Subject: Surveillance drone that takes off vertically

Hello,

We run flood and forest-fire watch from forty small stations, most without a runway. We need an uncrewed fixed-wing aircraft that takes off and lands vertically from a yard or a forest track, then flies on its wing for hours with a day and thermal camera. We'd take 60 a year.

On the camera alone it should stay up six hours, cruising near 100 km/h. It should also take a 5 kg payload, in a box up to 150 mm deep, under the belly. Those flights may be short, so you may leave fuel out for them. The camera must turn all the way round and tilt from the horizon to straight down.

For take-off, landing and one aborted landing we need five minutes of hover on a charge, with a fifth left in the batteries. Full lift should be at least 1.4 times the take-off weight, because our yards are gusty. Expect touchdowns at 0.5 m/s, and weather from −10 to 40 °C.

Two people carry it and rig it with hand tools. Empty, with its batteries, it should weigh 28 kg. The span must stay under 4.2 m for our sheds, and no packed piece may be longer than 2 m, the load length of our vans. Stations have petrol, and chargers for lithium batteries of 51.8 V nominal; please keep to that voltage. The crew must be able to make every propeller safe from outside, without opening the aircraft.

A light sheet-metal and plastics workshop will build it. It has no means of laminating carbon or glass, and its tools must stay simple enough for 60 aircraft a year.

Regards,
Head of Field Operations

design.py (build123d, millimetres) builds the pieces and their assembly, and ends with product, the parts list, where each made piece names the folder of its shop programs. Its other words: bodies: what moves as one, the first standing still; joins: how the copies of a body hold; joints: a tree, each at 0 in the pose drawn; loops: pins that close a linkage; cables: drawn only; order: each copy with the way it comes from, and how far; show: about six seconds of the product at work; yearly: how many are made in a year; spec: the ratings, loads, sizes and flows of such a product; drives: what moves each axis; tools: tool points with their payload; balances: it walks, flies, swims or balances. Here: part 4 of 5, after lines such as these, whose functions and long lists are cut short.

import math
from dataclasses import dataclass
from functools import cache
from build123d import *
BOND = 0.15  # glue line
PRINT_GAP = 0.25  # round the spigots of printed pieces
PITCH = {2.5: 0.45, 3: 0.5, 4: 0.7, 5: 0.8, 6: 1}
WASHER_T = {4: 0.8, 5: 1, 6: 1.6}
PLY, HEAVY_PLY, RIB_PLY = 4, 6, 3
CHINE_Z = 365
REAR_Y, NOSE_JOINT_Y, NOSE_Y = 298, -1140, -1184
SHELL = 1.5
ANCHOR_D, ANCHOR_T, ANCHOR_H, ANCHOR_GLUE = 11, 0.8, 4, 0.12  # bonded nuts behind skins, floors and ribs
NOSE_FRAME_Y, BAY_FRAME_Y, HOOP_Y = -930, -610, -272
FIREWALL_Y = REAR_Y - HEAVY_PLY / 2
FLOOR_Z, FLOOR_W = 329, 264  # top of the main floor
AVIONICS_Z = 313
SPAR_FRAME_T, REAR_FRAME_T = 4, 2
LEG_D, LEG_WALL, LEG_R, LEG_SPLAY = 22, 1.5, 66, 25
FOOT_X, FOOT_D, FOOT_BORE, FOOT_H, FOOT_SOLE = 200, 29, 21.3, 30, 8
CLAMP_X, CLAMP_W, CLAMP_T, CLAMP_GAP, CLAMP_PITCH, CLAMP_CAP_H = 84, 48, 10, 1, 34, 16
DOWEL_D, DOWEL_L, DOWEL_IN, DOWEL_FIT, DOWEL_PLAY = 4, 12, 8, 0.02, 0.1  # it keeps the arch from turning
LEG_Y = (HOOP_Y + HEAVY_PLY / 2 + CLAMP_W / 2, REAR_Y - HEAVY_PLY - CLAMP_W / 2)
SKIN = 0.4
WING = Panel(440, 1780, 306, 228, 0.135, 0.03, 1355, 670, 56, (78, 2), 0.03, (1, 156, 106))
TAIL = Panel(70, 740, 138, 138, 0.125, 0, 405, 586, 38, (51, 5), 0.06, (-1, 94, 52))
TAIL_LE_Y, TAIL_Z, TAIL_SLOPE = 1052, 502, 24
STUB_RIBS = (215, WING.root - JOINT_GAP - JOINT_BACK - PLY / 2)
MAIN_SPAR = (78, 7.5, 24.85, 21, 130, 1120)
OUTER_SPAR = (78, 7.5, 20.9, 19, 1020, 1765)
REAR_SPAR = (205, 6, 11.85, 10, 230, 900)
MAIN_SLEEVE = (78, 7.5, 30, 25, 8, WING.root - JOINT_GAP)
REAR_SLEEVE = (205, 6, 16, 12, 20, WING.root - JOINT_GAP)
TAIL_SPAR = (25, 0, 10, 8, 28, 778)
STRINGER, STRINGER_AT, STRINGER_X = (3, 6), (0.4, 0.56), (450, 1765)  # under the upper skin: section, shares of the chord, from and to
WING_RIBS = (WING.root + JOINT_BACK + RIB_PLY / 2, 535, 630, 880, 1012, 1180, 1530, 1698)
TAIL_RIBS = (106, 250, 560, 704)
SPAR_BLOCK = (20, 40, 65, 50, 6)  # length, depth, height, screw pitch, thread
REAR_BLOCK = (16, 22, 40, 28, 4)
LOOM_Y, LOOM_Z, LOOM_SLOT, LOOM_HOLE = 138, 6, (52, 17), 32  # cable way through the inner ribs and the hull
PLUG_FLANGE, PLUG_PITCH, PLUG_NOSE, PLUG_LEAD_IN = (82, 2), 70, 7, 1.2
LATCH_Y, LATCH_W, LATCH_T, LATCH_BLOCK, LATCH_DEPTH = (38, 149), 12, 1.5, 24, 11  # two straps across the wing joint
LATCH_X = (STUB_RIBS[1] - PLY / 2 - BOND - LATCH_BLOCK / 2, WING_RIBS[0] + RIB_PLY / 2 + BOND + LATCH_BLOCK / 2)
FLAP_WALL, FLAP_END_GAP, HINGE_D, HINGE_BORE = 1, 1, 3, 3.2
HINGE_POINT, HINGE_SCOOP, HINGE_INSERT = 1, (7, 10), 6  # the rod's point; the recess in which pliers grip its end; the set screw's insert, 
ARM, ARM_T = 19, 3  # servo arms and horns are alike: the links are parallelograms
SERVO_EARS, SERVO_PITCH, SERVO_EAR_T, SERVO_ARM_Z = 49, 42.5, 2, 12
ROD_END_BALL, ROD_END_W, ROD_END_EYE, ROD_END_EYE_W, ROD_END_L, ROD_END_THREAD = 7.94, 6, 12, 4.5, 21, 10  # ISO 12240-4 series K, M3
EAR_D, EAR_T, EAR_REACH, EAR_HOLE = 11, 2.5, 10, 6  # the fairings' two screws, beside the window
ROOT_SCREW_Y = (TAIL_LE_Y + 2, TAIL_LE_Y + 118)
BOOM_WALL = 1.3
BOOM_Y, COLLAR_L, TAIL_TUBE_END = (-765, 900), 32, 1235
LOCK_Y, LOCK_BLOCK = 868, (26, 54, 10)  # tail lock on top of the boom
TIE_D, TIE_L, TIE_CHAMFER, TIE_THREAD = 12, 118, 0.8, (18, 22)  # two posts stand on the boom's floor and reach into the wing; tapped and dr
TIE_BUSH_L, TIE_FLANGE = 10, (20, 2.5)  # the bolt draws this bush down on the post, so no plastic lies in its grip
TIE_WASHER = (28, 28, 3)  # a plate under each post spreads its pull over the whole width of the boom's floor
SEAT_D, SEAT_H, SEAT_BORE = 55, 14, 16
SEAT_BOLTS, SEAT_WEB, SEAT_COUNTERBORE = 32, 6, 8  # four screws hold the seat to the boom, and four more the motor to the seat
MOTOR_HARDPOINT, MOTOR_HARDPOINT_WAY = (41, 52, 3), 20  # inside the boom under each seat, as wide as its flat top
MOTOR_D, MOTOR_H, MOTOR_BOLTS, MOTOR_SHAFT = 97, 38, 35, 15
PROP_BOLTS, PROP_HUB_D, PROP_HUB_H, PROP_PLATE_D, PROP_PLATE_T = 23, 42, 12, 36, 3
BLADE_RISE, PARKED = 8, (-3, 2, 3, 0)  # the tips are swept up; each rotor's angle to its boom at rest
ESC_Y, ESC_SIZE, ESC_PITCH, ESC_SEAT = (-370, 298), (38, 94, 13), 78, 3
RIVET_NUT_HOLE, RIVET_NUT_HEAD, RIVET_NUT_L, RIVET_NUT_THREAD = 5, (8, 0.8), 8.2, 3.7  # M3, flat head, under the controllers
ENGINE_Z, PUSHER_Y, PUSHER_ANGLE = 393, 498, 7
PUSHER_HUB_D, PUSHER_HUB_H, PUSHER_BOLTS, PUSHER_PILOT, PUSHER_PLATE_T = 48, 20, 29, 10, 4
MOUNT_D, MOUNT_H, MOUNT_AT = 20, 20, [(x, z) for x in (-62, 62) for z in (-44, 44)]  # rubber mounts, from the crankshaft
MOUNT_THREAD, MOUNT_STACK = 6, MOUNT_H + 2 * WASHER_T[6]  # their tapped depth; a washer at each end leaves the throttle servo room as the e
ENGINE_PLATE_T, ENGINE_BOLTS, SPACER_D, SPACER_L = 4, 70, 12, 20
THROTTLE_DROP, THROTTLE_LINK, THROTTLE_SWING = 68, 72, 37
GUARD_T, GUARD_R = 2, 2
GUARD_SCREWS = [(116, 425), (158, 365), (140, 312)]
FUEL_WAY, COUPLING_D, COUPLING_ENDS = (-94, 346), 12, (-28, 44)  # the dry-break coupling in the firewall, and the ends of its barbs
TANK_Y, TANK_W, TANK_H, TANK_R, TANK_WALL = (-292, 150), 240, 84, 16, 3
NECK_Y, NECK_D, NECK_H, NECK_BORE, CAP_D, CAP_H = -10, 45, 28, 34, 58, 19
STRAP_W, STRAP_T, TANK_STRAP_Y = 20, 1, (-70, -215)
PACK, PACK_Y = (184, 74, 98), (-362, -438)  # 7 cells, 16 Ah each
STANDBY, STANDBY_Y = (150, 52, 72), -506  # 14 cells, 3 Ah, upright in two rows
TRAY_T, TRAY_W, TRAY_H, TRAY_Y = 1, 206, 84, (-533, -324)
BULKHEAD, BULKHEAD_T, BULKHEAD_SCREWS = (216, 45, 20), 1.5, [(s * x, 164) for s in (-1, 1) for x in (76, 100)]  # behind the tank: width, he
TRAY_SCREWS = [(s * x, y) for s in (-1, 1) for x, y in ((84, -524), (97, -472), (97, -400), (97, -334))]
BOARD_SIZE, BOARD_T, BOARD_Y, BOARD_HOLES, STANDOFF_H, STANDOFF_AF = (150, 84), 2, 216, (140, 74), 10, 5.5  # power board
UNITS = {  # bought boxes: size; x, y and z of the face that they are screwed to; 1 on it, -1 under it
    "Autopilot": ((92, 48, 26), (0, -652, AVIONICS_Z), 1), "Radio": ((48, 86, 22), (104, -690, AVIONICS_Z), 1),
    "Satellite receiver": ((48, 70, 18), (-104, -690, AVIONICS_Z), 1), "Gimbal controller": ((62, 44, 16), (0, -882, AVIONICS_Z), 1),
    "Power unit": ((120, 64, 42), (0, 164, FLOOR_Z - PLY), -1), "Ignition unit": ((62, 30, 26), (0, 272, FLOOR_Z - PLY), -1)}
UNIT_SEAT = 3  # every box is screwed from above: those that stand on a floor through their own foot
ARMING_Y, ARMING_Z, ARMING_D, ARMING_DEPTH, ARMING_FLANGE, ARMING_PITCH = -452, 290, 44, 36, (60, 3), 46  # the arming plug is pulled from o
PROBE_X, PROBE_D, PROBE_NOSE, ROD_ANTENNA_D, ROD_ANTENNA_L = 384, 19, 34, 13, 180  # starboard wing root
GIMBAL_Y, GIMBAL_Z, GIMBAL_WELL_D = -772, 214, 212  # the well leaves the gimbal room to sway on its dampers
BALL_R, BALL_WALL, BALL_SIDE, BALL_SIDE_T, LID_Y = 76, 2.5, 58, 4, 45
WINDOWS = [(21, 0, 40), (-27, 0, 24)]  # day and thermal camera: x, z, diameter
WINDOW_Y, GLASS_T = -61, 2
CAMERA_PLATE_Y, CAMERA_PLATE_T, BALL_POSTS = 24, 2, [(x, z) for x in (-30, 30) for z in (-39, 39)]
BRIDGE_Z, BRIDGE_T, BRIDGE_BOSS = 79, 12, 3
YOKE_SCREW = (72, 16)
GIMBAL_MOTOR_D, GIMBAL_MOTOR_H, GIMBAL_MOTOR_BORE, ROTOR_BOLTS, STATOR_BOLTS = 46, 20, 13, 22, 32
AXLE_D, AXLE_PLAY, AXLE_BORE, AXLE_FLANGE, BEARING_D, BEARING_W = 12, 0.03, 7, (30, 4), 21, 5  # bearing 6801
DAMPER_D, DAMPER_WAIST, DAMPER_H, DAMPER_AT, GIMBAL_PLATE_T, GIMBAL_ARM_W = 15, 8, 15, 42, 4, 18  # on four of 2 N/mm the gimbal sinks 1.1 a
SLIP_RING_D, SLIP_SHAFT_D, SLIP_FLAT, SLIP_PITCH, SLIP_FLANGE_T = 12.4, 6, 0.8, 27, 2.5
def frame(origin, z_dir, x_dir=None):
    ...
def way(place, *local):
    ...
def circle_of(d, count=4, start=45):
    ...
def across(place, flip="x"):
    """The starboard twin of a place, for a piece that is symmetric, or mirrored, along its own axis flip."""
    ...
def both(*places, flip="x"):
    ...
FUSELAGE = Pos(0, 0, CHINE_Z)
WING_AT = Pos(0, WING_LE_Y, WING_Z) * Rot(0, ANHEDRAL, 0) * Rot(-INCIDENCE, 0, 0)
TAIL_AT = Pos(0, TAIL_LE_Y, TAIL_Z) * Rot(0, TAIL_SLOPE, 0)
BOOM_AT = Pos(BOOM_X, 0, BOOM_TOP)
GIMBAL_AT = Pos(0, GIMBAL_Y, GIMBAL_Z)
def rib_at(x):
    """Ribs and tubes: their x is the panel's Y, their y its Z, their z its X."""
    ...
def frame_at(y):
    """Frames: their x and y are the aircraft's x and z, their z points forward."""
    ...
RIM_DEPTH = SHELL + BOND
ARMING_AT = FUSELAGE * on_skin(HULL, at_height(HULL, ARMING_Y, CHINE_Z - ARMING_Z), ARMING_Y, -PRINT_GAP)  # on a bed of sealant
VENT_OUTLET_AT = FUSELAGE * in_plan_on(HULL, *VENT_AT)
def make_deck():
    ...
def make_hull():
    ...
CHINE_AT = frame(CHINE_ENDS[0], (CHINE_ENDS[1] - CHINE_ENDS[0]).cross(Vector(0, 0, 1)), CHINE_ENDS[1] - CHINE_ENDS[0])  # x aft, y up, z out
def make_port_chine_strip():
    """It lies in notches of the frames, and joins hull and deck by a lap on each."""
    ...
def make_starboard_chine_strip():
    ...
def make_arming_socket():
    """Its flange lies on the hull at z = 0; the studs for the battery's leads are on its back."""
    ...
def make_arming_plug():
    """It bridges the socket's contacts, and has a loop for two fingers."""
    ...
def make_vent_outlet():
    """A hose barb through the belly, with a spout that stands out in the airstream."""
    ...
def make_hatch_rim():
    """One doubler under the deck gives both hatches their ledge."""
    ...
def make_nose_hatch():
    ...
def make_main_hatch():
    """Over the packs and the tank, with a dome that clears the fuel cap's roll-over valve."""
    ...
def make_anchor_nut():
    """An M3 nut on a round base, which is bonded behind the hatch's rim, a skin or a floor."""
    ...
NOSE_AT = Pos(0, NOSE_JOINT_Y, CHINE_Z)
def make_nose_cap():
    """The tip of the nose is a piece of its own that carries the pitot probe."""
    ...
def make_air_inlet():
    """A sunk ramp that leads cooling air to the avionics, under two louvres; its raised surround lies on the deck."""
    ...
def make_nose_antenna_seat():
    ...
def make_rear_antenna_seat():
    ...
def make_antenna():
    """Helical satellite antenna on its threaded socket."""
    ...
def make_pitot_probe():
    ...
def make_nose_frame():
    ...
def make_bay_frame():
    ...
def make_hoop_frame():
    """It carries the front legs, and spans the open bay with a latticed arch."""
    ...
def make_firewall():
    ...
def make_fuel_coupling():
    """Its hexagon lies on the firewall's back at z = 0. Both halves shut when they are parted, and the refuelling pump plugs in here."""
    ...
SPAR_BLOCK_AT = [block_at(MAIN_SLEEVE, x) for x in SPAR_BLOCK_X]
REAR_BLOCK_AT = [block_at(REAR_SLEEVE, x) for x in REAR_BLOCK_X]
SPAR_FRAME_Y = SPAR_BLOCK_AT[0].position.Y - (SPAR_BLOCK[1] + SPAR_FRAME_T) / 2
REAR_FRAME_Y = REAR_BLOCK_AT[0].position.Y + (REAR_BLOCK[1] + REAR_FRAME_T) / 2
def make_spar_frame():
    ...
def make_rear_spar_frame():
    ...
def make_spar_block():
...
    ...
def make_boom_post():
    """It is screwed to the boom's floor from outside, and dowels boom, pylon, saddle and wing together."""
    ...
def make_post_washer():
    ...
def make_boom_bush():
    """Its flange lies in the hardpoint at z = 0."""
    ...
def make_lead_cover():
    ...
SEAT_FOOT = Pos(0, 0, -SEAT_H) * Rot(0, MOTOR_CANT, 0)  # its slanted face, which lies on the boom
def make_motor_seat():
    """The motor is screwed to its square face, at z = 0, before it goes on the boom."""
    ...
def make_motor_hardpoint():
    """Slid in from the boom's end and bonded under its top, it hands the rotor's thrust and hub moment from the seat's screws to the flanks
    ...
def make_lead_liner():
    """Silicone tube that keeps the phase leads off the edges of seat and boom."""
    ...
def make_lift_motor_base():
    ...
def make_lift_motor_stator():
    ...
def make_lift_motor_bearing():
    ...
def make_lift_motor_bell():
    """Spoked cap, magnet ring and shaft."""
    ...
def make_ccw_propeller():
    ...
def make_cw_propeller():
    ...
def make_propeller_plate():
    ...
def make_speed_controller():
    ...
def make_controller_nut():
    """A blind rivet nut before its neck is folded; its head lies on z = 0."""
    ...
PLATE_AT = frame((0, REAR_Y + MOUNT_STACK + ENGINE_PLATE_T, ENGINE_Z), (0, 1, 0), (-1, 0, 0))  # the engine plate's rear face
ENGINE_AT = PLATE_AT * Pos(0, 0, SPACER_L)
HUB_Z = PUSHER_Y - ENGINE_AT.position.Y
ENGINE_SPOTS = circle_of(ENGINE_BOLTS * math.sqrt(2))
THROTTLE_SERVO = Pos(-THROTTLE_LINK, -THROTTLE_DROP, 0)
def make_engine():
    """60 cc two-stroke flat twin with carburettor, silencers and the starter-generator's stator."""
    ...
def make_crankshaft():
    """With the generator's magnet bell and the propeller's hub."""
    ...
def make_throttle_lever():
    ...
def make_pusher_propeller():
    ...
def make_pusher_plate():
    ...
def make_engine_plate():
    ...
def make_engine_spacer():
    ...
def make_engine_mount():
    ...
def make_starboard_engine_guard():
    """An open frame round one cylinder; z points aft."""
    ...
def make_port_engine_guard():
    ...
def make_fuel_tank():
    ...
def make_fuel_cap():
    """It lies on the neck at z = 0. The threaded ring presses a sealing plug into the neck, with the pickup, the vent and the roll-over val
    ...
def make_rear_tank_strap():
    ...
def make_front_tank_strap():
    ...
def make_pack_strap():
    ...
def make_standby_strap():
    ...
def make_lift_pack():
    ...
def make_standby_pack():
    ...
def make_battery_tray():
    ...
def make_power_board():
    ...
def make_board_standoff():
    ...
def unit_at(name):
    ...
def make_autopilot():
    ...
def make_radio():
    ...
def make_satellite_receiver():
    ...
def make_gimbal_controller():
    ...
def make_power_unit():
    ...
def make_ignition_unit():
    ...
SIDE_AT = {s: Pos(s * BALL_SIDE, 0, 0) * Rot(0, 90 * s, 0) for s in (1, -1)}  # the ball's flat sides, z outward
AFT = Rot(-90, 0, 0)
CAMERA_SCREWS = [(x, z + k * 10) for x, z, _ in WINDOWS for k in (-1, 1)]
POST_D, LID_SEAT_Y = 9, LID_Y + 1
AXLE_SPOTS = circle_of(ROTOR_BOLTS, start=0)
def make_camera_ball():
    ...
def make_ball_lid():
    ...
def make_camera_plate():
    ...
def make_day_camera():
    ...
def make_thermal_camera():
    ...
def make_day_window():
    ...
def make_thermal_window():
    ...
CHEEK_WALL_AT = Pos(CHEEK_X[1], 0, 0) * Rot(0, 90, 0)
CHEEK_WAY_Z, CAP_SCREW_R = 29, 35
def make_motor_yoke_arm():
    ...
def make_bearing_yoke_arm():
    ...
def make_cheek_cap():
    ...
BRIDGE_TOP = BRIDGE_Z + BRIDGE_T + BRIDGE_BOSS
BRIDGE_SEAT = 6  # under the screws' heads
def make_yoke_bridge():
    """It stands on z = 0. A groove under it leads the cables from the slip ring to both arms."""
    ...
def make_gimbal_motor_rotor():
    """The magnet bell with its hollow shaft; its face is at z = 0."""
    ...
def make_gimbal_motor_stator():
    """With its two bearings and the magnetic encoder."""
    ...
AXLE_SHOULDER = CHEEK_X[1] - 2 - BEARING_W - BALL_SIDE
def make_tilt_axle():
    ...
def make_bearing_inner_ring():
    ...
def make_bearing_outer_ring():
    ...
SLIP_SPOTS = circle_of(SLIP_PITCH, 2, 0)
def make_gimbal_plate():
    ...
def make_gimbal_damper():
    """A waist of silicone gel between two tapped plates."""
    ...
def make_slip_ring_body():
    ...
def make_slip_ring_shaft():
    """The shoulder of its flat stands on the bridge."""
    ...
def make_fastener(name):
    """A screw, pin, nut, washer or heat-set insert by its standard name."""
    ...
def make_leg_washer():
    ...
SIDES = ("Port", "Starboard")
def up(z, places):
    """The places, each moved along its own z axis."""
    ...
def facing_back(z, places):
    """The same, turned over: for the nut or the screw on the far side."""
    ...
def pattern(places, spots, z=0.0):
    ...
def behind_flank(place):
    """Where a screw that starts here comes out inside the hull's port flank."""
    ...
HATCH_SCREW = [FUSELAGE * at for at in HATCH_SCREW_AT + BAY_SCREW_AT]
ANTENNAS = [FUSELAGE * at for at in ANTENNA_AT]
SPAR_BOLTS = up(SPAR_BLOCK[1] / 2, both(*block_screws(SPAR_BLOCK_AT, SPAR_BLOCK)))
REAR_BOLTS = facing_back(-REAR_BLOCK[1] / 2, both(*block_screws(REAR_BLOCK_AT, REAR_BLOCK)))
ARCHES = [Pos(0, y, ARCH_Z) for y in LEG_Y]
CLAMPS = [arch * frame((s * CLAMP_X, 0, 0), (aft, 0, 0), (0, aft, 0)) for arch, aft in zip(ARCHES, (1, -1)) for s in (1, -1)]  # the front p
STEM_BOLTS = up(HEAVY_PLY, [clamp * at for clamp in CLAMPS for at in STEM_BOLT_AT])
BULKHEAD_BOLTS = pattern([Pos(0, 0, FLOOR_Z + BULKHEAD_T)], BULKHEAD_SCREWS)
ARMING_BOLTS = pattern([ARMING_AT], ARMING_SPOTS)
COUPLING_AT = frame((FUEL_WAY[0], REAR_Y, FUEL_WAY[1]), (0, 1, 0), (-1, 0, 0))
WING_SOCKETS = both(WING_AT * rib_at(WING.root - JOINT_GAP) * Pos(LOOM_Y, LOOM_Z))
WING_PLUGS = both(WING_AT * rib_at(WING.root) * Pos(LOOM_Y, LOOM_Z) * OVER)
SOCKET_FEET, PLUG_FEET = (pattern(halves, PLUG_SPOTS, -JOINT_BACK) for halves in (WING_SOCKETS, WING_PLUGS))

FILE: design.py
TRAY_BOLTS = pattern([Pos(0, 0, FLOOR_Z + TRAY_T)], TRAY_SCREWS)
STANDOFFS = pattern([Pos(0, 0, FLOOR_Z)], BOARD_SCREWS)
STANDING_FEET, HANGING_FEET = ([at for name in UNITS if UNITS[name][2] == sense for at in unit_screws(name)] for sense in (1, -1))
FIREWALL_BACK = frame((0, REAR_Y, 0), (0, 1, 0), (-1, 0, 0))
GUARD_BOLTS = both(*pattern([FIREWALL_BACK], [(-x, z) for x, z in GUARD_SCREWS], GUARD_T))
MOUNTS = pattern([FIREWALL_BACK * Pos(0, ENGINE_Z, 0)], MOUNT_AT)
CRANK = ENGINE_AT * Rot(0, 0, -PUSHER_ANGLE)
LATCH_SEATS = both(*(WING_AT * Pos(x, 0, 0) * latch_top(y) for x in LATCH_X for y in LATCH_Y))  # on each side the root's two, then the wing's
PYLON_SEATS = both(*(BOOM_AT * seat for seat in BOLT_SEATS))
TIE_FEET = up(-TIE_L - TIE_BUSH_L, PYLON_SEATS)
MOTORS = up(SEAT_H, both(*(BOOM_AT * foot for foot in MOTOR_FOOT), flip="y"))  # port front, port rear, starboard front, starboard rear
SEAT_FEET = [at * SEAT_FOOT for at in MOTORS]
HUBS = [at * Pos(0, 0, MOTOR_H) * Rot(0, 0, 90 + turn) for at, turn in zip(MOTORS, PARKED)]
ESCS = both(*(BOOM_AT * Pos(0, y, RIVET_NUT_HEAD[1]) for y in ESC_Y))
ESC_FEET = pattern(ESCS, [(0, -ESC_PITCH / 2), (0, ESC_PITCH / 2)])
LOCKS = both(BOOM_AT * Pos(0, LOCK_Y, 0))
ROOT_SEATS = facing_back(0, both(*(BOOM_AT * Pos(0, y, 0) for y in ROOT_SCREW_Y)))
POD = across(PROBE_AT)

# The five servo drives: port aileron, port ruddervator, starboard aileron, starboard ruddervator, throttle.
# Each pivot has z along its axis, in the middle of the arm, which hangs along -y.
PANELS = ((WING, WING_AT), (TAIL, TAIL_AT))
HINGES = [at * hinge(panel)[0] * rib_at(0) for panel, at in PANELS]
PIVOTS = [at * Pos(-panel.servo[0], -panel.servo[1], 0) for at, (panel, _) in zip(HINGES, PANELS)]
THROTTLE_HINGE, THROTTLE_PIVOT = PLATE_AT * Pos(0, -THROTTLE_DROP, SERVO_ARM_Z), PLATE_AT * THROTTLE_SERVO * Pos(0, 0, SERVO_ARM_Z)
FAIRING_SEATS = both(*(at * seat for panel, at in PANELS for seat in fairing_seats(panel)))
SET_SCREWS = both(*(at * set_screw_at(panel) for panel, at in PANELS))
BALL_AT = Pos(0, -ARM, (ARM_T + ROD_END_W) / 2)
SERVO_PIVOTS, FLAP_HINGES = both(*PIVOTS) + [THROTTLE_PIVOT], both(*HINGES) + [THROTTLE_HINGE]
SERVOS = up(-SERVO_ARM_Z, both(*PIVOTS, flip="y") + [THROTTLE_PIVOT])
LINK_ENDS = [(a * BALL_AT, b * BALL_AT) for a, b in zip(SERVO_PIVOTS, FLAP_HINGES)]
ROD_ENDS = [frame(a.position, way(a, 0, 0, 1), b.position - a.position) for ends in LINK_ENDS for a, b in (ends, ends[::-1])]


def push_rod_at(k):
    centres = (LINK_ENDS[k][1].position - LINK_ENDS[k][0].position).length
    return ROD_ENDS[2 * k] * Pos((centres + rod_length(centres)) / 2, 0, 0) * Rot(0, 90, 0)


def web_at(panel, at):
    return at * hinge(panel)[0] * Pos(0, -hinge(panel)[1] - 1 - RIB_PLY / 2, 0) * Rot(90, 0, 0)


def fairing_at(panel, at):
    return at * hinge(panel)[0] * Pos(0, -panel.servo[0], -panel.servo[1])


def handed(name, place):
    return {f"Port {name}": [place], f"Starboard {name}": [across(place)]}


TILT_MOTOR, AXLE = GIMBAL_AT * SIDE_AT[1], GIMBAL_AT * SIDE_AT[-1]
PAN_MOTOR = GIMBAL_AT * Pos(0, 0, BRIDGE_TOP)
ARMS = [GIMBAL_AT, GIMBAL_AT * Rot(0, 0, 180)]
CHEEKS = [at * CHEEK_WALL_AT for at in ARMS]
CAP_SEATS = pattern(CHEEKS, [(0, -CAP_SCREW_R), (0, CAP_SCREW_R)])
YOKE_SEATS = pattern(ARMS, [(YOKE_SCREW[0], k * YOKE_SCREW[1]) for k in (-1, 1)], BRIDGE_Z)
POSTS = [GIMBAL_AT * Pos(x, CAMERA_PLATE_Y, z) * AFT for x, z in BALL_POSTS]
DAMPERS = pattern([Pos(0, GIMBAL_Y, AVIONICS_Z)], DAMPER_SPOTS)
GIMBAL_TOP = PAN_MOTOR * Pos(0, 0, GIMBAL_MOTOR_H + GIMBAL_PLATE_T)

ANCHORS = {  # what the anchor nuts are bonded behind
    "hatch": facing_back(-RIM_DEPTH - SHELL - ANCHOR_GLUE, HATCH_SCREW), "fairings": facing_back(-SKIN - ANCHOR_GLUE, FAIRING_SEATS),
    "sockets": facing_back(-PLY - BOND, SOCKET_FEET), "plugs": facing_back(-RIB_PLY - BOND, PLUG_FEET), "arming": [behind_flank(at) for at in ARMING_BOLTS],
    "bulkhead": facing_back(-BULKHEAD_T - PLY - BOND, BULKHEAD_BOLTS), "avionics": facing_back(-PLY - BOND, STANDING_FEET)}

AT = {
    # fuselage
    **{name: [FUSELAGE] for name in ("Hull", "Deck", "Hatch rim", "Nose hatch", "Main hatch", "Air inlet")},
    "Hatch screw": HATCH_SCREW,
    "Anchor nut": [at for places in ANCHORS.values() for at in places], **handed("chine strip", FUSELAGE * CHINE_AT),
    "Arming socket": [ARMING_AT], "Arming plug": [ARMING_AT], "Arming screw": up(ARMING_FLANGE[1], ARMING_BOLTS),
    "Nose cap": [NOSE_AT], "Pitot probe": [frame((0, NOSE_Y - 4, CHINE_Z), (0, -1, 0))],
    "Nose antenna seat": ANTENNAS[:1], "Rear antenna seat": ANTENNAS[1:], "Antenna": ANTENNAS, "Antenna nut": facing_back(-4, ANTENNAS),
    "Nose frame": [frame_at(NOSE_FRAME_Y)], "Bay frame": [frame_at(BAY_FRAME_Y)], "Hoop frame": [frame_at(HOOP_Y)], "Firewall": [frame_at(FIREWALL_Y)],
    "Spar frame": [frame_at(SPAR_FRAME_Y)], "Rear spar frame": [frame_at(REAR_FRAME_Y)],
    "Main floor": [Pos(0, 0, FLOOR_Z - PLY / 2)], "Avionics floor": [Pos(0, 0, AVIONICS_Z - PLY / 2)],
    "Spar block": both(*SPAR_BLOCK_AT), "Spar block screw": SPAR_BOLTS, "Spar block nut": facing_back(-SPAR_BLOCK[1] - SPAR_FRAME_T, SPAR_BOLTS),
    "Rear spar block": both(*REAR_BLOCK_AT), "Rear block screw": REAR_BOLTS, "Rear block nut": facing_back(-REAR_BLOCK[1] - REAR_FRAME_T, REAR_BOLTS),
    "Main sleeve": both(WING_AT * tube_at(MAIN_SLEEVE)), "Rear sleeve": both(WING_AT * tube_at(REAR_SLEEVE)),
    "Leg arch": ARCHES, "Foot": both(*(Pos(FOOT_X, y, 0) for y in LEG_Y)), "Leg post": CLAMPS, "Leg cap": CLAMPS,
    "Leg dowel": up(-LEG_D / 2 - DOWEL_IN, [clamp * UPWARD for clamp in CLAMPS]), "Leg washer": STEM_BOLTS, "Leg post screw": up(WASHER_T[5], STEM_BOLTS),
    "Leg cap screw": up(CLAMP_GAP / 2 + CLAMP_CAP_H, [clamp * at for clamp in CLAMPS for at in CLAMP_SCREW_AT]),
    # bay
    "Fuel tank": [Pos(0, 0, FLOOR_Z)], "Fuel cap": [Pos(0, NECK_Y, FLOOR_Z + TANK_H + NECK_H)], "Vent outlet": up(ANCHOR_GLUE, [VENT_OUTLET_AT]),
    "Fuel coupling": [COUPLING_AT], "Coupling nut": facing_back(-HEAVY_PLY, [COUPLING_AT]), "Tank bulkhead": [Pos(0, 0, FLOOR_Z)], "Bulkhead screw": BULKHEAD_BOLTS,
    "Strap eye": [Pos(0, y, FLOOR_Z) * rib_at(x) for x, y in EYE_SPOTS],
    "Rear tank strap": [Pos(0, TANK_STRAP_Y[0], FLOOR_Z)], "Front tank strap": [Pos(0, TANK_STRAP_Y[1], FLOOR_Z)],
    "Battery tray": [Pos(0, 0, FLOOR_Z)], "Tray screw": TRAY_BOLTS, "Tray nut": facing_back(-TRAY_T - PLY, TRAY_BOLTS),
    "Lift pack": [Pos(0, y, FLOOR_Z + TRAY_T) for y in PACK_Y], "Pack strap": [Pos(0, y, FLOOR_Z) for y in PACK_Y],
    "Standby pack": [Pos(0, STANDBY_Y, FLOOR_Z + TRAY_T)], "Standby strap": [Pos(0, STANDBY_Y, FLOOR_Z)], "Tank stop": [Pos(0, 0, FLOOR_Z) * frame_at(TANK_STOP_Y)],
    "Power board": [Pos(0, BOARD_Y, FLOOR_Z + STANDOFF_H)], "Board standoff": STANDOFFS, "Board screw": up(STANDOFF_H + BOARD_T, STANDOFFS), "Standoff screw": facing_back(-PLY, STANDOFFS),
    **{name: [unit_at(name)] for name in UNITS}, "Unit screw": facing_back(-PLY, HANGING_FEET), "Avionics screw": up(UNIT_SEAT, STANDING_FEET),
    # pusher
    "Engine mount": up(WASHER_T[6], MOUNTS), "Mount shim": MOUNTS + up(WASHER_T[6] + MOUNT_H, MOUNTS),
    "Mount washer": facing_back(-HEAVY_PLY, MOUNTS), "Firewall screw": facing_back(-HEAVY_PLY - WASHER_T[6], MOUNTS), "Mount screw": up(MOUNT_STACK + ENGINE_PLATE_T, MOUNTS),
    "Engine plate": up(-ENGINE_PLATE_T / 2, [PLATE_AT]), "Engine spacer": pattern([PLATE_AT], ENGINE_SPOTS), "Engine screw": facing_back(-ENGINE_PLATE_T, pattern([PLATE_AT], ENGINE_SPOTS)),
    "Engine": [ENGINE_AT], "Crankshaft": [CRANK], "Throttle lever": [THROTTLE_HINGE],
    "Pusher propeller": up(HUB_Z, [CRANK]), "Pusher plate": up(HUB_Z + PUSHER_HUB_H + PUSHER_PLATE_T / 2, [CRANK]),
    "Pusher screw": pattern([CRANK], circle_of(PUSHER_BOLTS), HUB_Z + PUSHER_HUB_H + PUSHER_PLATE_T),
    "Port engine guard": [FIREWALL_BACK], "Starboard engine guard": [FIREWALL_BACK],
    "Guard screw": GUARD_BOLTS, "Guard washer": facing_back(-GUARD_T - HEAVY_PLY, GUARD_BOLTS), "Guard nut": facing_back(-GUARD_T - HEAVY_PLY - WASHER_T[4], GUARD_BOLTS),
    # wing roots
    **handed("upper root fairing", WING_AT), **handed("lower root fairing", WING_AT),
    "Inner root rib": both(WING_AT * rib_at(STUB_RIBS[0]), flip="z"), "Outer root rib": both(WING_AT * rib_at(STUB_RIBS[1]), flip="z"),
    "Loom grommet": both(WING_AT * rib_at(STUB_RIBS[0]) * Pos(LOOM_Y, LOOM_Z)), **handed("middle root rib", WING_AT), **handed("root nose strip", WING_AT),
    "Wing socket": WING_SOCKETS, "Wing plug": WING_PLUGS, "Socket screw": up(PLUG_FLANGE[1], SOCKET_FEET), "Plug screw": up(PLUG_FLANGE[1], PLUG_FEET),
    **{f"{which} latch block": both(*(WING_AT * Pos(x, 0, 0) for x in LATCH_X)) for which in ("Front", "Rear")}, "Latch insert": up(-1, LATCH_SEATS), "Latch screw": up(LATCH_T, LATCH_SEATS),
    **{f"{which} wing latch": up(LATCH_T / 2, both(WING_AT * Pos(sum(LATCH_X) / 2, 0, 0) * latch_top(y))) for which, y in zip(("Front", "Rear"), LATCH_Y)},
    "Probe pod": [POD], "Wing pitot probe": [POD * frame((0, 12 - PROBE_NOSE, 0), (0, -1, 0))], "Rod antenna": [POD * ROD_ANTENNA_AT],
    # wings
    **handed("upper wing skin", WING_AT), **handed("lower wing skin", WING_AT), **handed("hardpoint", HARDPOINT_AT), **handed("wing tip", WING_AT * Pos(WING.tip, 0, 0)),
    "Main spar": both(WING_AT * tube_at(MAIN_SPAR)), "Outer spar": both(WING_AT * tube_at(OUTER_SPAR)), "Rear spar": both(WING_AT * tube_at(REAR_SPAR)),
    "Main spar nose": both(WING_AT * tube_at(MAIN_SPAR)), "Rear spar nose": both(WING_AT * tube_at(REAR_SPAR)),
    **handed("wing nose strip", WING_AT), "Stringer": both(*(WING_AT * stringer_at(share) for share in STRINGER_AT), flip="y"),
    **{f"Wing rib {letter}": both(WING_AT * rib_at(x), flip="z") for letter, x in zip("ABCDEFGH", WING_RIBS)},
    "Aileron web": both(web_at(WING, WING_AT), flip="z"), "Aileron": both(HINGES[0], flip="z"), "Aileron hinge rod": both(WING_AT * rod_end_at(WING, WING.pin[1])),
    "Aileron servo rib": both(*up(SERVO_RIB_X, PIVOTS[:1]), flip="z"), **handed("aileron fairing", fairing_at(WING, WING_AT)),
    # tail
    "Upper tail skin": [at * Pos(-TAIL.flap_middle, 0, 0) for at in both(TAIL_AT * Pos(TAIL.flap_middle, 0, 0))], **handed("lower tail skin", TAIL_AT),
    "Tail spar": both(TAIL_AT * tube_at(TAIL_SPAR)), "Tail end rib": both(*(TAIL_AT * rib_at(x) for x in TAIL_RIBS[::3]), flip="z"),
    "Tail rib": both(*(TAIL_AT * rib_at(x) for x in TAIL_RIBS[1:3]), flip="z"), "Tail apex": [Pos(0, TAIL_LE_Y, TAIL_Z)], **handed("tail root", ROOT_AT),
    "Tail nose strip": both(TAIL_AT, flip="z"), "Tail root insert": ROOT_SEATS, "Tail root screw": up(BOOM_WALL, ROOT_SEATS),
    "Ruddervator web": both(web_at(TAIL, TAIL_AT), flip="z"), "Ruddervator": both(HINGES[1], flip="z"), "Ruddervator hinge rod": both(TAIL_AT * rod_end_at(TAIL, TAIL.pin[1])),
    "Ruddervator servo rib": both(*up(SERVO_RIB_X, PIVOTS[1:]), flip="z"), **handed("ruddervator fairing", fairing_at(TAIL, TAIL_AT)),
    # servo drives
    "Horn": both(HINGES[0], flip="z"), "Ruddervator horn": both(HINGES[1], flip="z"),
    "Hinge lug": both(*(at * Pos(0, 0, z) for at, (panel, _) in zip(HINGES, PANELS) for z in lug_stations(panel)), flip="z"),
    "Hinge insert": up(HINGE_INSERT, SET_SCREWS), "Hinge set screw": up(HINGE_D / 2 + 5, SET_SCREWS),
    "Servo case": SERVOS, "Servo arm": up(-SERVO_ARM_Z, SERVO_PIVOTS), "Servo screw": pattern(SERVOS, SERVO_HOLES, SERVO_EAR_T), "Fairing screw": up(EAR_T, FAIRING_SEATS),
    "Rod end": ROD_ENDS, "Rod end ball": ROD_ENDS, "Link screw": up(ROD_END_W / 2, ROD_ENDS),
    "Link nut": [at * Pos(ROD_END_L, 0, 0) * Rot(0, 90, 0) for at in ROD_ENDS],
    "Aileron push rod": [push_rod_at(0), push_rod_at(2)], "Ruddervator push rod": [push_rod_at(1), push_rod_at(3)], "Throttle push rod": [push_rod_at(4)],
    # booms
    **handed("boom", BOOM_AT), **handed("saddle", SADDLE_AT), "Pylon": both(BOOM_AT), "Tail tube": both(BOOM_AT),
    "Boom post": TIE_FEET, "Post washer": facing_back(-BOOM_WALL - TIE_WASHER[2] / 2, TIE_FEET), "Post screw": facing_back(-BOOM_WALL - TIE_WASHER[2], TIE_FEET),
    "Boom bush": PYLON_SEATS, "Pylon bolt": up(TIE_FLANGE[1], PYLON_SEATS), "Lead cover": both(*(BOOM_AT * Pos(0, y, 0) for y in LEAD_COVER_Y)),
    "Boom nose": both(BOOM_AT * Pos(0, BOOM_Y[0], 0)), "Boom end": both(BOOM_AT * Pos(0, TAIL_TUBE_END, 0) * Rot(0, 0, 180)),
    "Tail coupler": both(BOOM_AT * Pos(0, BOOM_Y[1], 0)), "Tail connector": both(BOOM_AT * frame((0, BOOM_Y[1] + COLLAR_L / 2 - 3, TAIL_PLUG_Z), (0, -1, 0))),
    "Tail lock": LOCKS, "Tail lock insert": up(-BOOM_WALL - PRINT_GAP, LOCKS), "Tail lock screw": up(LOCK_BLOCK[2], LOCKS),
    # lift units
    "Motor seat": MOTORS, "Lead liner": MOTORS, "Motor screw": facing_back(-SEAT_WEB, pattern(MOTORS, MOTOR_SPOTS)),
    "Motor hardpoint": up(-BOOM_WALL - MOTOR_HARDPOINT[2] / 2, SEAT_FEET), "Seat screw": facing_back(-BOOM_WALL - MOTOR_HARDPOINT[2], pattern(SEAT_FEET, SEAT_SPOTS)),
    "Lift motor base": MOTORS, "Lift motor stator": MOTORS, "Lift motor bell": up(-MOTOR_H, HUBS), "Lift motor bearing": [at * Pos(0, 0, z) for at in MOTORS for z in (2, MOTOR_H - 13)],
    "CCW propeller": HUBS[::3], "CW propeller": HUBS[1:3], "Propeller plate": up(PROP_HUB_H + PROP_PLATE_T / 2, HUBS),
    "Propeller screw": pattern(HUBS, circle_of(PROP_BOLTS), PROP_HUB_H + PROP_PLATE_T),
    "Controller nut": up(-RIVET_NUT_HEAD[1], ESC_FEET), "Speed controller": ESCS, "Controller screw": up(ESC_SEAT, ESC_FEET),
    # gimbal; of the two motors, the tilt motor comes first
    "Camera ball": [GIMBAL_AT], "Ball lid": [GIMBAL_AT], "Ball insert": POSTS, "Lid screw": up(LID_SEAT_Y - CAMERA_PLATE_Y, POSTS),
    "Camera plate": [GIMBAL_AT * frame_at(CAMERA_PLATE_Y + CAMERA_PLATE_T / 2)],
    "Camera screw": [GIMBAL_AT * Pos(x, CAMERA_PLATE_Y + CAMERA_PLATE_T, z) * AFT for x, z in CAMERA_SCREWS],
    **{f"{kind} camera": [GIMBAL_AT * frame_at(CAMERA_PLATE_Y) * Pos(x, z)] for kind, (x, z, _) in zip(("Day", "Thermal"), WINDOWS)},
    **{f"{kind} window": [GIMBAL_AT * frame_at(WINDOW_Y + GLASS_T) * Pos(x, z)] for kind, (x, z, _) in zip(("Day", "Thermal"), WINDOWS)},
    "Gimbal motor rotor": [TILT_MOTOR, PAN_MOTOR], "Gimbal motor stator": [TILT_MOTOR, PAN_MOTOR],
    "Trunnion screw": facing_back(-BALL_SIDE_T, pattern([TILT_MOTOR], circle_of(ROTOR_BOLTS))),
    "Axle insert": pattern([AXLE], AXLE_SPOTS), "Axle screw": pattern([AXLE], AXLE_SPOTS, AXLE_FLANGE[1]),
    "Stator screw": pattern([CHEEKS[0], GIMBAL_TOP], circle_of(STATOR_BOLTS)), "Pan rotor screw": facing_back(-BRIDGE_SEAT, pattern([PAN_MOTOR], circle_of(ROTOR_BOLTS))),
    "Tilt axle": [AXLE], "Bearing inner ring": up(AXLE_SHOULDER, [AXLE]), "Bearing outer ring": up(AXLE_SHOULDER, [AXLE]),
    "Motor yoke arm": ARMS[:1], "Bearing yoke arm": ARMS[1:], "Cheek cap": CHEEKS, "Cheek insert": CAP_SEATS, "Cheek screw": up(4, CAP_SEATS),
    "Yoke bridge": up(BRIDGE_Z, [GIMBAL_AT]), "Yoke insert": YOKE_SEATS, "Yoke screw": up(BRIDGE_SEAT, YOKE_SEATS),
    "Gimbal plate": up(-GIMBAL_PLATE_T / 2, [GIMBAL_TOP]), "Slip ring body": [GIMBAL_TOP], "Slip ring shaft": [GIMBAL_TOP],
    "Slip ring screw": pattern([GIMBAL_TOP], SLIP_SPOTS, SLIP_FLANGE_T),
    "Gimbal damper": DAMPERS, "Gimbal plate screw": up(DAMPER_H + GIMBAL_PLATE_T, DAMPERS), "Damper screw": facing_back(-PLY, DAMPERS),
}

FASTENERS = {  # every screw that has no lock nut goes in with medium thread locker, which has no join of its own; those that the crew undo have a dry nylon patch instead, since liquid locker can crack the polycarbonate hatches, and are renewed once they turn in easily
    "Hatch screw": "ISO7380 M3x8", "Antenna nut": "ISO4035 M6x0.75",
    "Spar block screw": "ISO4762 M6x55", "Spar block nut": "ISO7040 M6", "Rear block screw": "ISO4762 M4x30", "Rear block nut": "ISO10511 M4",
    "Leg post screw": "ISO4762 M5x20", "Leg cap screw": "ISO4762 M5x30", "Leg dowel": f"ISO2338 {DOWEL_D}x{DOWEL_L}",
    "Arming screw": "ISO7380 M3x10", "Bulkhead screw": "ISO7380 M3x10", "Coupling nut": "ISO4035 M12x1", "Socket screw": "ISO7380 M3x12", "Plug screw": "ISO7380 M3x10",
    "Hinge insert": "INSERT M3x4", "Hinge set screw": "ISO4026 M3x5",
    "Tray screw": "ISO7380 M3x10", "Tray nut": "ISO10511 M3", "Board screw": "ISO7380 M3x6", "Standoff screw": "ISO7380 M3x8", "Unit screw": "ISO7380 M3x10", "Avionics screw": "ISO4762 M3x12",
    "Mount washer": "ISO7089 M6", "Mount shim": "ISO7089 M6", "Firewall screw": "ISO4762 M6x14", "Mount screw": "ISO4762 M6x10", "Engine screw": "ISO4762 M5x35", "Pusher screw": "ISO4762 M5x35",
    "Guard screw": "ISO7380 M4x16", "Guard washer": "ISO7089 M4", "Guard nut": "ISO10511 M4",
    "Latch insert": "INSERT M4x6", "Latch screw": "ISO7380 M4x8", "Tail root insert": "INSERT M4x6", "Tail root screw": "ISO4762 M4x8",
    "Servo screw": "ISO4762 M2.5x6", "Fairing screw": "ISO7380 M3x8", "Link screw": "ISO7380 M3x10", "Link nut": "ISO4032 M3",
    "Post screw": "ISO7380 M6x16", "Pylon bolt": "ISO4762 M6x25",
    "Tail lock insert": "INSERT M4x6", "Tail lock screw": "ISO4762 M4x20",
    "Motor screw": "ISO4762 M4x16", "Seat screw": "ISO4762 M4x12", "Propeller screw": "ISO4762 M4x20", "Controller screw": "ISO4762 M3x12",
    "Ball insert": "INSERT M3x4", "Lid screw": "ISO4762 M3x25", "Camera screw": "ISO7380 M3x6", "Trunnion screw": "ISO4762 M3x8", "Stator screw": "ISO7380 M3x8",
    "Pan rotor screw": "ISO4762 M3x10", "Cheek insert": "INSERT M3x4", "Cheek screw": "ISO4762 M3x8", "Yoke insert": "INSERT M3x4", "Yoke screw": "ISO4762 M3x10",
    "Gimbal plate screw": "ISO7380 M4x8", "Damper screw": "ISO7380 M4x8", "Axle insert": "INSERT M3x4", "Axle screw": "ISO7380 M3x8", "Slip ring screw": "ISO7380 M3x6",
}


def placed(name, piece=None):
    piece = make_fastener(FASTENERS[name]) if piece is None else piece
    return [at * piece for at in AT[name]]


if __name__ == "__main__":
    assembly = Compound(children=[
        *placed("Hull", make_hull()),  # Hull
        *placed("Deck", make_deck()),  # Deck
        *placed("Port chine strip", make_port_chine_strip()),  # Port chine strip
        *placed("Starboard chine strip", make_starboard_chine_strip()),  # Starboard chine strip
        *placed("Hatch rim", make_hatch_rim()),  # Hatch rim
        *placed("Nose hatch", make_nose_hatch()),  # Nose hatch
        *placed("Main hatch", make_main_hatch()),  # Main hatch
        *placed("Air inlet", make_air_inlet()),  # Air inlet
        *placed("Hatch screw"),  # Hatch screw
        *placed("Anchor nut", make_anchor_nut()),  # Anchor nut
        *placed("Nose cap", make_nose_cap()),  # Nose cap
        *placed("Pitot probe", make_pitot_probe()),  # Pitot probe
        *placed("Nose antenna seat", make_nose_antenna_seat()),  # Nose antenna seat
        *placed("Rear antenna seat", make_rear_antenna_seat()),  # Rear antenna seat
        *placed("Antenna", make_antenna()),  # Antenna
        *placed("Antenna nut"),  # Antenna nut
        *placed("Nose frame", make_nose_frame()),  # Nose frame
        *placed("Bay frame", make_bay_frame()),  # Bay frame

        *placed("Hoop frame", make_hoop_frame()),  # Hoop frame
        *placed("Firewall", make_firewall()),  # Firewall
        *placed("Spar frame", make_spar_frame()),  # Spar frame
        *placed("Rear spar frame", make_rear_spar_frame()),  # Rear spar frame
        *placed("Main floor", make_main_floor()),  # Main floor
        *placed("Avionics floor", make_avionics_floor()),  # Avionics floor
        *placed("Spar block", make_spar_block()),  # Spar block
        *placed("Spar block screw"),  # Spar block screw
        *placed("Spar block nut"),  # Spar block nut
        *placed("Rear spar block", make_rear_spar_block()),  # Rear spar block
        *placed("Rear block screw"),  # Rear block screw
        *placed("Rear block nut"),  # Rear block nut
        *placed("Main sleeve", make_main_sleeve()),  # Main sleeve
        *placed("Rear sleeve", make_rear_sleeve()),  # Rear sleeve
        *placed("Leg arch", make_leg_arch()),  # Leg arch
        *placed("Foot", make_foot()),  # Foot
        *placed("Leg post", make_leg_post()),  # Leg post
        *placed("Leg cap", make_leg_cap()),  # Leg cap
        *placed("Leg dowel"),  # Leg dowel
        *placed("Leg post screw"),  # Leg post screw
        *placed("Leg washer", make_leg_washer()),  # Leg washer
        *placed("Leg cap screw"),  # Leg cap screw
        *placed("Fuel tank", make_fuel_tank()),  # Fuel tank
        *placed("Fuel cap", make_fuel_cap()),  # Fuel cap
        *placed("Fuel coupling", make_fuel_coupling()),  # Fuel coupling
        *placed("Coupling nut"),  # Coupling nut
        *placed("Vent outlet", make_vent_outlet()),  # Vent outlet
        *placed("Strap eye", make_strap_eye()),  # Strap eye
        *placed("Rear tank strap", make_rear_tank_strap()),  # Rear tank strap
        *placed("Front tank strap", make_front_tank_strap()),  # Front tank strap
        *placed("Battery tray", make_battery_tray()),  # Battery tray
        *placed("Tray screw"),  # Tray screw
        *placed("Tray nut"),  # Tray nut
        *placed("Lift pack", make_lift_pack()),  # Lift pack
        *placed("Pack strap", make_pack_strap()),  # Pack strap
        *placed("Standby pack", make_standby_pack()),  # Standby pack
        *placed("Standby strap", make_standby_strap()),  # Standby strap
        *placed("Tank stop", make_tank_stop()),  # Tank stop
        *placed("Tank bulkhead", make_tank_bulkhead()),  # Tank bulkhead
        *placed("Bulkhead screw"),  # Bulkhead screw
        *placed("Power board", make_power_board()),  # Power board
        *placed("Board standoff", make_board_standoff()),  # Board standoff
        *placed("Board screw"),  # Board screw
        *placed("Standoff screw"),  # Standoff screw
        *placed("Autopilot", make_autopilot()),  # Autopilot
        *placed("Radio", make_radio()),  # Radio
        *placed("Satellite receiver", make_satellite_receiver()),  # Satellite receiver
        *placed("Gimbal controller", make_gimbal_controller()),  # Gimbal controller
        *placed("Power unit", make_power_unit()),  # Power unit
        *placed("Ignition unit", make_ignition_unit()),  # Ignition unit
        *placed("Arming socket", make_arming_socket()),  # Arming socket
        *placed("Arming plug", make_arming_plug()),  # Arming plug
        *placed("Arming screw"),  # Arming screw
        *placed("Unit screw"),  # Unit screw
        *placed("Avionics screw"),  # Avionics screw
        *placed("Engine mount", make_engine_mount()),  # Engine mount
        *placed("Mount washer"),  # Mount washer
        *placed("Mount shim"),  # Mount shim
        *placed("Firewall screw"),  # Firewall screw
        *placed("Mount screw"),  # Mount screw
        *placed("Engine plate", make_engine_plate()),  # Engine plate
        *placed("Engine spacer", make_engine_spacer()),  # Engine spacer
        *placed("Engine screw"),  # Engine screw
        *placed("Engine", make_engine()),  # Engine
        *placed("Crankshaft", make_crankshaft()),  # Crankshaft
        *placed("Throttle lever", make_throttle_lever()),  # Throttle lever
        *placed("Pusher propeller", make_pusher_propeller()),  # Pusher propeller
        *placed("Pusher plate", make_pusher_plate()),  # Pusher plate
        *placed("Pusher screw"),  # Pusher screw
        *placed("Port engine guard", make_port_engine_guard()),  # Port engine guard
        *placed("Starboard engine guard", make_starboard_engine_guard()),  # Starboard engine guard
        *placed("Guard screw"),  # Guard screw
        *placed("Guard washer"),  # Guard washer
        *placed("Guard nut"),  # Guard nut
        *placed("Port upper root fairing", make_port_upper_root_fairing()),  # Port upper root fairing
        *placed("Starboard upper root fairing", make_starboard_upper_root_fairing()),  # Starboard upper root fairing
        *placed("Port lower root fairing", make_port_lower_root_fairing()),  # Port lower root fairing
        *placed("Starboard lower root fairing", make_starboard_lower_root_fairing()),  # Starboard lower root fairing
        *placed("Inner root rib", make_inner_root_rib()),  # Inner root rib
        *placed("Loom grommet", make_loom_grommet()),  # Loom grommet
        *placed("Port middle root rib", make_port_middle_root_rib()),  # Port middle root rib
        *placed("Starboard middle root rib", make_starboard_middle_root_rib()),  # Starboard middle root rib
        *placed("Outer root rib", make_outer_root_rib()),  # Outer root rib
        *placed("Port root nose strip", make_port_root_nose_strip()),  # Port root nose strip
        *placed("Starboard root nose strip", make_starboard_root_nose_strip()),  # Starboard root nose strip
        *placed("Wing socket", make_wing_socket()),  # Wing socket
        *placed("Wing plug", make_wing_plug()),  # Wing plug
        *placed("Socket screw"),  # Socket screw
        *placed("Plug screw"),  # Plug screw
        *placed("Front latch block", make_front_latch_block()),  # Front latch block
        *placed("Rear latch block", make_rear_latch_block()),  # Rear latch block
        *placed("Latch insert"),  # Latch insert
        *placed("Latch screw"),  # Latch screw
        *placed("Front wing latch", make_wing_latch()),  # Front wing latch
        *placed("Rear wing latch", make_wing_latch()),  # Rear wing latch
        *placed("Probe pod", make_probe_pod()),  # Probe pod
        *placed("Wing pitot probe", make_wing_pitot_probe()),  # Wing pitot probe
        *placed("Rod antenna", make_rod_antenna()),  # Rod antenna
        *placed("Port upper wing skin", make_port_upper_wing_skin()),  # Port upper wing skin
        *placed("Starboard upper wing skin", make_starboard_upper_wing_skin()),  # Starboard upper wing skin
        *placed("Port lower wing skin", make_port_lower_wing_skin()),  # Port lower wing skin
        *placed("Starboard lower wing skin", make_starboard_lower_wing_skin()),  # Starboard lower wing skin
        *placed("Port wing nose strip", make_port_wing_nose_strip()),  # Port wing nose strip
        *placed("Starboard wing nose strip", make_starboard_wing_nose_strip()),  # Starboard wing nose strip
        *placed("Stringer", make_stringer()),  # Stringer
        *placed("Port hardpoint", make_port_hardpoint()),  # Port hardpoint
        *placed("Starboard hardpoint", make_starboard_hardpoint()),  # Starboard hardpoint
        *placed("Port wing tip", make_port_wing_tip()),  # Port wing tip
        *placed("Starboard wing tip", make_starboard_wing_tip()),  # Starboard wing tip
        *placed("Main spar", make_main_spar()),  # Main spar
        *placed("Outer spar", make_outer_spar()),  # Outer spar
        *placed("Rear spar", make_rear_spar()),  # Rear spar
        *placed("Main spar nose", make_main_spar_nose()),  # Main spar nose
        *placed("Rear spar nose", make_rear_spar_nose()),  # Rear spar nose
        *placed("Wing rib A", make_wing_rib_a()),  # Wing rib A
        *placed("Wing rib B", make_wing_rib_b()),  # Wing rib B
        *placed("Wing rib C", make_wing_rib_c()),  # Wing rib C
        *placed("Wing rib D", make_wing_rib_d()),  # Wing rib D
        *placed("Wing rib E", make_wing_rib_e()),  # Wing rib E
        *placed("Wing rib F", make_wing_rib_f()),  # Wing rib F
        *placed("Wing rib G", make_wing_rib_g()),  # Wing rib G
        *placed("Wing rib H", make_wing_rib_h()),  # Wing rib H
        *placed("Aileron web", make_aileron_web()),  # Aileron web
        *placed("Aileron", make_aileron()),  # Aileron
        *placed("Aileron hinge rod", make_aileron_hinge_rod()),  # Aileron hinge rod
        *placed("Aileron servo rib", make_aileron_servo_rib()),  # Aileron servo rib
        *placed("Port aileron fairing", make_port_aileron_fairing()),  # Port aileron fairing
        *placed("Starboard aileron fairing", make_starboard_aileron_fairing()),  # Starboard aileron fairing
        *placed("Upper tail skin", make_upper_tail_skin()),  # Upper tail skin
        *placed("Port lower tail skin", make_port_lower_tail_skin()),  # Port lower tail skin
        *placed("Starboard lower tail skin", make_starboard_lower_tail_skin()),  # Starboard lower tail skin
        *placed("Tail nose strip", make_tail_nose_strip()),  # Tail nose strip
        *placed("Tail spar", make_tail_spar()),  # Tail spar
        *placed("Tail end rib", make_tail_end_rib()),  # Tail end rib
        *placed("Tail rib", make_tail_rib()),  # Tail rib
        *placed("Tail apex", make_tail_apex()),  # Tail apex
        *placed("Port tail root", make_port_tail_root()),  # Port tail root
        *placed("Starboard tail root", make_starboard_tail_root()),  # Starboard tail root
        *placed("Tail root insert"),  # Tail root insert
        *placed("Tail root screw"),  # Tail root screw
        *placed("Ruddervator web", make_ruddervator_web()),  # Ruddervator web
        *placed("Ruddervator", make_ruddervator()),  # Ruddervator
        *placed("Ruddervator hinge rod", make_ruddervator_hinge_rod()),  # Ruddervator hinge rod
        *placed("Ruddervator servo rib", make_ruddervator_servo_rib()),  # Ruddervator servo rib
        *placed("Port ruddervator fairing", make_port_ruddervator_fairing()),  # Port ruddervator fairing
        *placed("Starboard ruddervator fairing", make_starboard_ruddervator_fairing()),  # Starboard ruddervator fairing
        *placed("Horn", make_horn()),  # Horn
        *placed("Ruddervator horn", make_ruddervator_horn()),  # Ruddervator horn
        *placed("Hinge lug", make_hinge_lug()),  # Hinge lug
        *placed("Hinge insert"),  # Hinge insert
        *placed("Hinge set screw"),  # Hinge set screw
        *placed("Servo case", make_servo_case()),  # Servo case
        *placed("Servo arm", make_servo_arm()),  # Servo arm
        *placed("Servo screw"),  # Servo screw
        *placed("Fairing screw"),  # Fairing screw
        *placed("Rod end", make_rod_end()),  # Rod end
        *placed("Rod end ball", make_rod_end_ball()),  # Rod end ball
        *placed("Link screw"),  # Link screw
        *placed("Link nut"),  # Link nut
        *placed("Aileron push rod", make_aileron_push_rod()),  # Aileron push rod
        *placed("Ruddervator push rod", make_ruddervator_push_rod()),  # Ruddervator push rod
        *placed("Throttle push rod", make_throttle_push_rod()),  # Throttle push rod
        *placed("Port boom", make_port_boom()),  # Port boom
        *placed("Starboard boom", make_starboard_boom()),  # Starboard boom
        *placed("Port saddle", make_port_saddle()),  # Port saddle
        *placed("Starboard saddle", make_starboard_saddle()),  # Starboard saddle
        *placed("Pylon", make_pylon()),  # Pylon
        *placed("Tail tube", make_tail_tube()),  # Tail tube
        *placed("Boom post", make_boom_post()),  # Boom post
        *placed("Post washer", make_post_washer()),  # Post washer
        *placed("Post screw"),  # Post screw
        *placed("Boom bush", make_boom_bush()),  # Boom bush
        *placed("Pylon bolt"),  # Pylon bolt
        *placed("Lead cover", make_lead_cover()),  # Lead cover
        *placed("Boom nose", make_boom_nose()),  # Boom nose
        *placed("Boom end", make_boom_end()),  # Boom end
        *placed("Tail coupler", make_tail_coupler()),  # Tail coupler
        *placed("Tail connector", make_tail_connector()),  # Tail connector
        *placed("Tail lock", make_tail_lock()),  # Tail lock
        *placed("Tail lock insert"),  # Tail lock insert
        *placed("Tail lock screw"),  # Tail lock screw
        *placed("Motor seat", make_motor_seat()),  # Motor seat
        *placed("Motor hardpoint", make_motor_hardpoint()),  # Motor hardpoint
        *placed("Lead liner", make_lead_liner()),  # Lead liner
        *placed("Seat screw"),  # Seat screw
        *placed("Motor screw"),  # Motor screw
        *placed("Lift motor base", make_lift_motor_base()),  # Lift motor base
        *placed("Lift motor stator", make_lift_motor_stator()),  # Lift motor stator
        *placed("Lift motor bell", make_lift_motor_bell()),  # Lift motor bell
        *placed("Lift motor bearing", make_lift_motor_bearing()),  # Lift motor bearing
        *placed("CCW propeller", make_ccw_propeller()),  # CCW propeller
        *placed("CW propeller", make_cw_propeller()),  # CW propeller
        *placed("Propeller plate", make_propeller_plate()),  # Propeller plate
        *placed("Propeller screw"),  # Propeller screw
        *placed("Controller nut", make_controller_nut()),  # Controller nut
        *placed("Speed controller", make_speed_controller()),  # Speed controller
        *placed("Controller screw"),  # Controller screw
        *placed("Camera ball", make_camera_ball()),  # Camera ball
        *placed("Ball lid", make_ball_lid()),  # Ball lid
        *placed("Ball insert"),  # Ball insert
        *placed("Lid screw"),  # Lid screw
        *placed("Camera plate", make_camera_plate()),  # Camera plate
        *placed("Camera screw"),  # Camera screw
        *placed("Day camera", make_day_camera()),  # Day camera
        *placed("Thermal camera", make_thermal_camera()),  # Thermal camera
        *placed("Day window", make_day_window()),  # Day window
        *placed("Thermal window", make_thermal_window()),  # Thermal window
        *placed("Gimbal motor rotor", make_gimbal_motor_rotor()),  # Gimbal motor rotor
        *placed("Gimbal motor stator", make_gimbal_motor_stator()),  # Gimbal motor stator
        *placed("Trunnion screw"),  # Trunnion screw
        *placed("Stator screw"),  # Stator screw
        *placed("Pan rotor screw"),  # Pan rotor screw
        *placed("Tilt axle", make_tilt_axle()),  # Tilt axle
        *placed("Axle insert"),  # Axle insert
        *placed("Axle screw"),  # Axle screw
        *placed("Bearing inner ring", make_bearing_inner_ring()),  # Bearing inner ring
        *placed("Bearing outer ring", make_bearing_outer_ring()),  # Bearing outer ring
        *placed("Motor yoke arm", make_motor_yoke_arm()),  # Motor yoke arm
        *placed("Bearing yoke arm", make_bearing_yoke_arm()),  # Bearing yoke arm
        *placed("Cheek cap", make_cheek_cap()),  # Cheek cap
        *placed("Cheek insert"),  # Cheek insert
        *placed("Cheek screw"),  # Cheek screw
        *placed("Yoke bridge", make_yoke_bridge()),  # Yoke bridge
        *placed("Yoke insert"),  # Yoke insert
        *placed("Yoke screw"),  # Yoke screw
        *placed("Gimbal plate", make_gimbal_plate()),  # Gimbal plate
        *placed("Slip ring body", make_slip_ring_body()),  # Slip ring body
        *placed("Slip ring shaft", make_slip_ring_shaft()),  # Slip ring shaft
        *placed("Slip ring screw"),  # Slip ring screw
        *placed("Gimbal damper", make_gimbal_damper()),  # Gimbal damper
        *placed("Gimbal plate screw"),  # Gimbal plate screw
        *placed("Damper screw"),  # Damper screw
    ])


# ================================================================ the product
def copies(name, k=0, shares=1):
    """The names of a piece's copies, or of the k-th of so many equal shares of them."""
    count = len(AT[name]) // shares
    return [f"{name}-{k * count + i + 1}" for i in range(count)]


def one(name, k=0):
    return f"{name}-{k + 1}"


def on_side(s, name):
    own = f"{SIDES[s]} {name[0].lower()}{name[1:]}"
    return copies(own) if own in AT else copies(name, s, 2)


def made(material, finish, *names):
    names = [n for name in names for n in ([name] if name in AT else [f"{side} {name[0].lower()}{name[1:]}" for side in SIDES])]
    return {name: {"folder": name.lower().replace(" ", "_"), "material": material, "finish": finish} for name in names}


def bought(what, material, finish, grams, threads=(), **more):
    return {"bought": what, "material": material, "finish": finish, "grams": grams, **({"threads": list(threads)} if threads else {}), **more}


def thread(d, start, length, male=False, pitch=None):
    """From a point, along z."""
    return {"male": male, "d": d, "pitch": pitch or PITCH[d], "from": list(start), "to": [*start[:2], start[2] + length]}


def tapped(d, spots, z, length):
    return [thread(d, (x, y, z), length) for x, y in spots]


def unit(name, what, finish, grams):
    spots = [tuple((unit_at(name).inverse() * at).position)[:2] for at in unit_screws(name)]
    return {name: bought(what, "aluminium case", finish, grams, tapped(3, spots, 0, 7) if UNITS[name][2] < 0 else ())}


GREY, BLACK = "#c5ced8 paint", "black paint"
LIFT_MOTOR = "brushless outrunner motor 8820, 120 KV, 60 V 3.6 kW, 36 slots, 42 poles"
ARMING = "anti-spark arming plug and panel socket 60 V 300 A, with main fuse, 10 A fused charge terminal and two auxiliary loops"
ENGINE = "petrol motor, two-stroke flat twin 60 cc, 3.5 kW, with 350 W starter-generator"
SERVO = "wing servo 15 mm, steel gears, 8.4 V, 2.4 N m, with aluminium arm"
GIMBAL_MOTOR = "brushless gimbal motor 46 x 20, hollow shaft, 12 V, 0.2 N m, with magnetic encoder"
SLIP_RING, ROD_END = "capsule slip ring 12.4 mm, 12 ways, 2 A", "miniature ball link for servos, M3 socket, 3 mm ball bore"

PIECES = {
    **made("PC", GREY, "Hull", "Deck", "Nose hatch", "Main hatch", "Aileron", "Ruddervator"),  # the paint is a fuel-proof polyurethane, inside the hull too
    **made("PC", "clear", "Chine strip"),
    **made("aluminium 6061-T4", GREY, "Upper root fairing", "Lower root fairing", "Upper wing skin", "Lower wing skin", "Upper tail skin", "Lower tail skin"),
    **made("aluminium 6061-T4", "clear anodised", "Wing nose strip", "Tail nose strip"),
    **made("spruce", "spruce", "Stringer"),
    **made("PC", "#3c3e40 paint", "Hatch rim"),
    **made("PA12", GREY, "Nose cap", "Air inlet", "Nose antenna seat", "Rear antenna seat", "Probe pod", "Wing tip", "Tail apex", "Tail root", "Aileron fairing", "Ruddervator fairing",
           "Pylon", "Boom nose", "Boom end", "Lead cover"),
    **made("PA12", BLACK, "Middle root rib", "Saddle", "Tail coupler", "Tail lock", "Camera ball", "Ball lid", "Motor yoke arm", "Bearing yoke arm", "Cheek cap", "Yoke bridge"),
    **made("PA12", "white plastic", "Hardpoint", "Front latch block", "Rear latch block", "Root nose strip", "Main spar nose", "Rear spar nose"),
    **made("plywood", BLACK, "Nose frame", "Bay frame", "Hoop frame", "Firewall", "Main floor", "Avionics floor", "Tank stop"),
    **made("plywood", "plywood", *(f"Wing rib {letter}" for letter in "BCDEFGH"), "Aileron web", "Tail end rib", "Tail rib", "Ruddervator web"),
    **made("aluminium 6061-T6", "aluminium", "Spar frame", "Rear spar frame", "Spar block", "Rear spar block", "Boom post", "Boom bush", "Strap eye",
           "Aileron servo rib", "Ruddervator servo rib", "Propeller plate", "Pusher plate", "Engine spacer", "Camera plate", "Gimbal plate", "Tilt axle"),
    **made("aluminium 6061-T6", "black anodised", "Leg post", "Leg cap", "Engine plate", "Horn", "Ruddervator horn", "Hinge lug", "Front wing latch", "Rear sleeve"),
    **made("aluminium 6061-T6", "clear anodised", "Leg arch", "Motor seat", "Rear wing latch", "Inner root rib", "Outer root rib", "Wing rib A", "Post washer", "Motor hardpoint"),
    **made("aluminium 7075-T6", "black anodised", "Main sleeve"),  # the anodising keeps the sleeves from corroding on the carbon spars
    **made("aluminium 5052-H32", "black anodised", "Engine guard", "Battery tray", "Tank bulkhead"),
    **made("aluminium 6063-T6", GREY, "Boom", "Tail tube"),
    **made("stainless steel 304", "stainless steel", "Aileron hinge rod", "Ruddervator hinge rod"),
    **made("HDPE", "white plastic", "Fuel tank"),
    **made("FR4", "green", "Power board"),
    **{name: {"bought": standard} for name, standard in FASTENERS.items()},
    **{f"{name} push rod": {"bought": f"ROD M3x{rod_length(centres)}"}
       for name, centres in (("Aileron", math.hypot(*WING.servo)), ("Ruddervator", math.hypot(*TAIL.servo)), ("Throttle", THROTTLE_LINK))},
    **{name: bought(f"ground roll-wrapped carbon fibre tube {size[2]} x {size[3]} x {size[5] - size[4]}", "carbon fibre", "black", grams)
       for name, size, grams in (("Main spar", MAIN_SPAR, 216), ("Outer spar", OUTER_SPAR, 69), ("Rear spar", REAR_SPAR, 34), ("Tail spar", TAIL_SPAR, 33))},
    "Pitot probe": bought("pitot-static probe 9 x 100", "aluminium", "white paint", 16), "Wing pitot probe": bought("pitot-static probe 9 x 90", "aluminium", "white paint", 14),
    "Antenna": bought("helical GNSS antenna L1 L2, bulkhead socket", "abs radome", "black plastic", 22, [thread(6, (0, 0, 0), -11, True, 0.75)]),
    "Anchor nut": bought("anchor nut M3 with round bonding base 11", "stainless steel", "stainless steel", 1.1, [thread(3, (0, 0, 0), ANCHOR_H)]),
    "Rod antenna": bought("data link dipole antenna 1.4 GHz", "glass fibre", "black plastic", 30),
    "Leg washer": bought("large or penny washer ISO7093 M5, 15 x 1, zinc steel", "mild steel", "zinc steel", 1.21),
    "Foot": bought("rubber ferrule for 22 mm tube", "rubber", "black rubber", 13),
    "Fuel cap": bought("screw filler cap 48 x 4 with nitrile seal, clunk pickup, filter and roll-over vent valve", "pom", "black plastic", 60),
    "Fuel coupling": bought("dry-break fuel coupling, panel mount M12 x 1, FKM seals, 3 mm barbs", "pom", "black plastic", 16, [thread(COUPLING_D, (0, 0, 0), COUPLING_ENDS[0] + 12, True, 1)]),
    "Vent outlet": bought("flanged through-skin hose barb, 3 mm bore", "aluminium", "aluminium", 2.2),
    **{name: bought("polyester webbing strap 20 mm with cam buckle", "fabric", "black", 16) for name in ("Rear tank strap", "Front tank strap", "Pack strap", "Standby strap")},
    "Lift pack": bought("lithium polymer pack 7S 25.9 V 16 Ah 25 C with protection board and thermistor", "lithium polymer", "#9aa3b0 plastic", 2300),
    "Standby pack": bought("lithium-ion pack 14S 51.8 V 3 Ah with protection board and thermistor", "lithium-ion", "#aab4c4 plastic", 770),
    "Board standoff": bought("hexagon standoff M3 x 10, female-female, 5.5 across flats, brass", "brass", "brass", 1.76,
                             [thread(3, (0, 0, 0), STANDOFF_H / 2), thread(3, (0, 0, STANDOFF_H), -STANDOFF_H / 2)]),
    **unit("Autopilot", "autopilot 5 V 4 W with two inertial units, barometer, compass and airspeed sensors", "#d9722a anodised", 110),
    **unit("Radio", "video and telemetry radio 12 V 10 W", "grey anodised", 115), **unit("Satellite receiver", "dual-antenna GNSS receiver 5 V 1.5 W", "grey anodised", 55),
    **unit("Gimbal controller", "two-axis gimbal drive 12 V 15 W", "black anodised", 45), **unit("Ignition unit", "twin CDI ignition 7.4 V 5 W with kill input", "aluminium", 130),
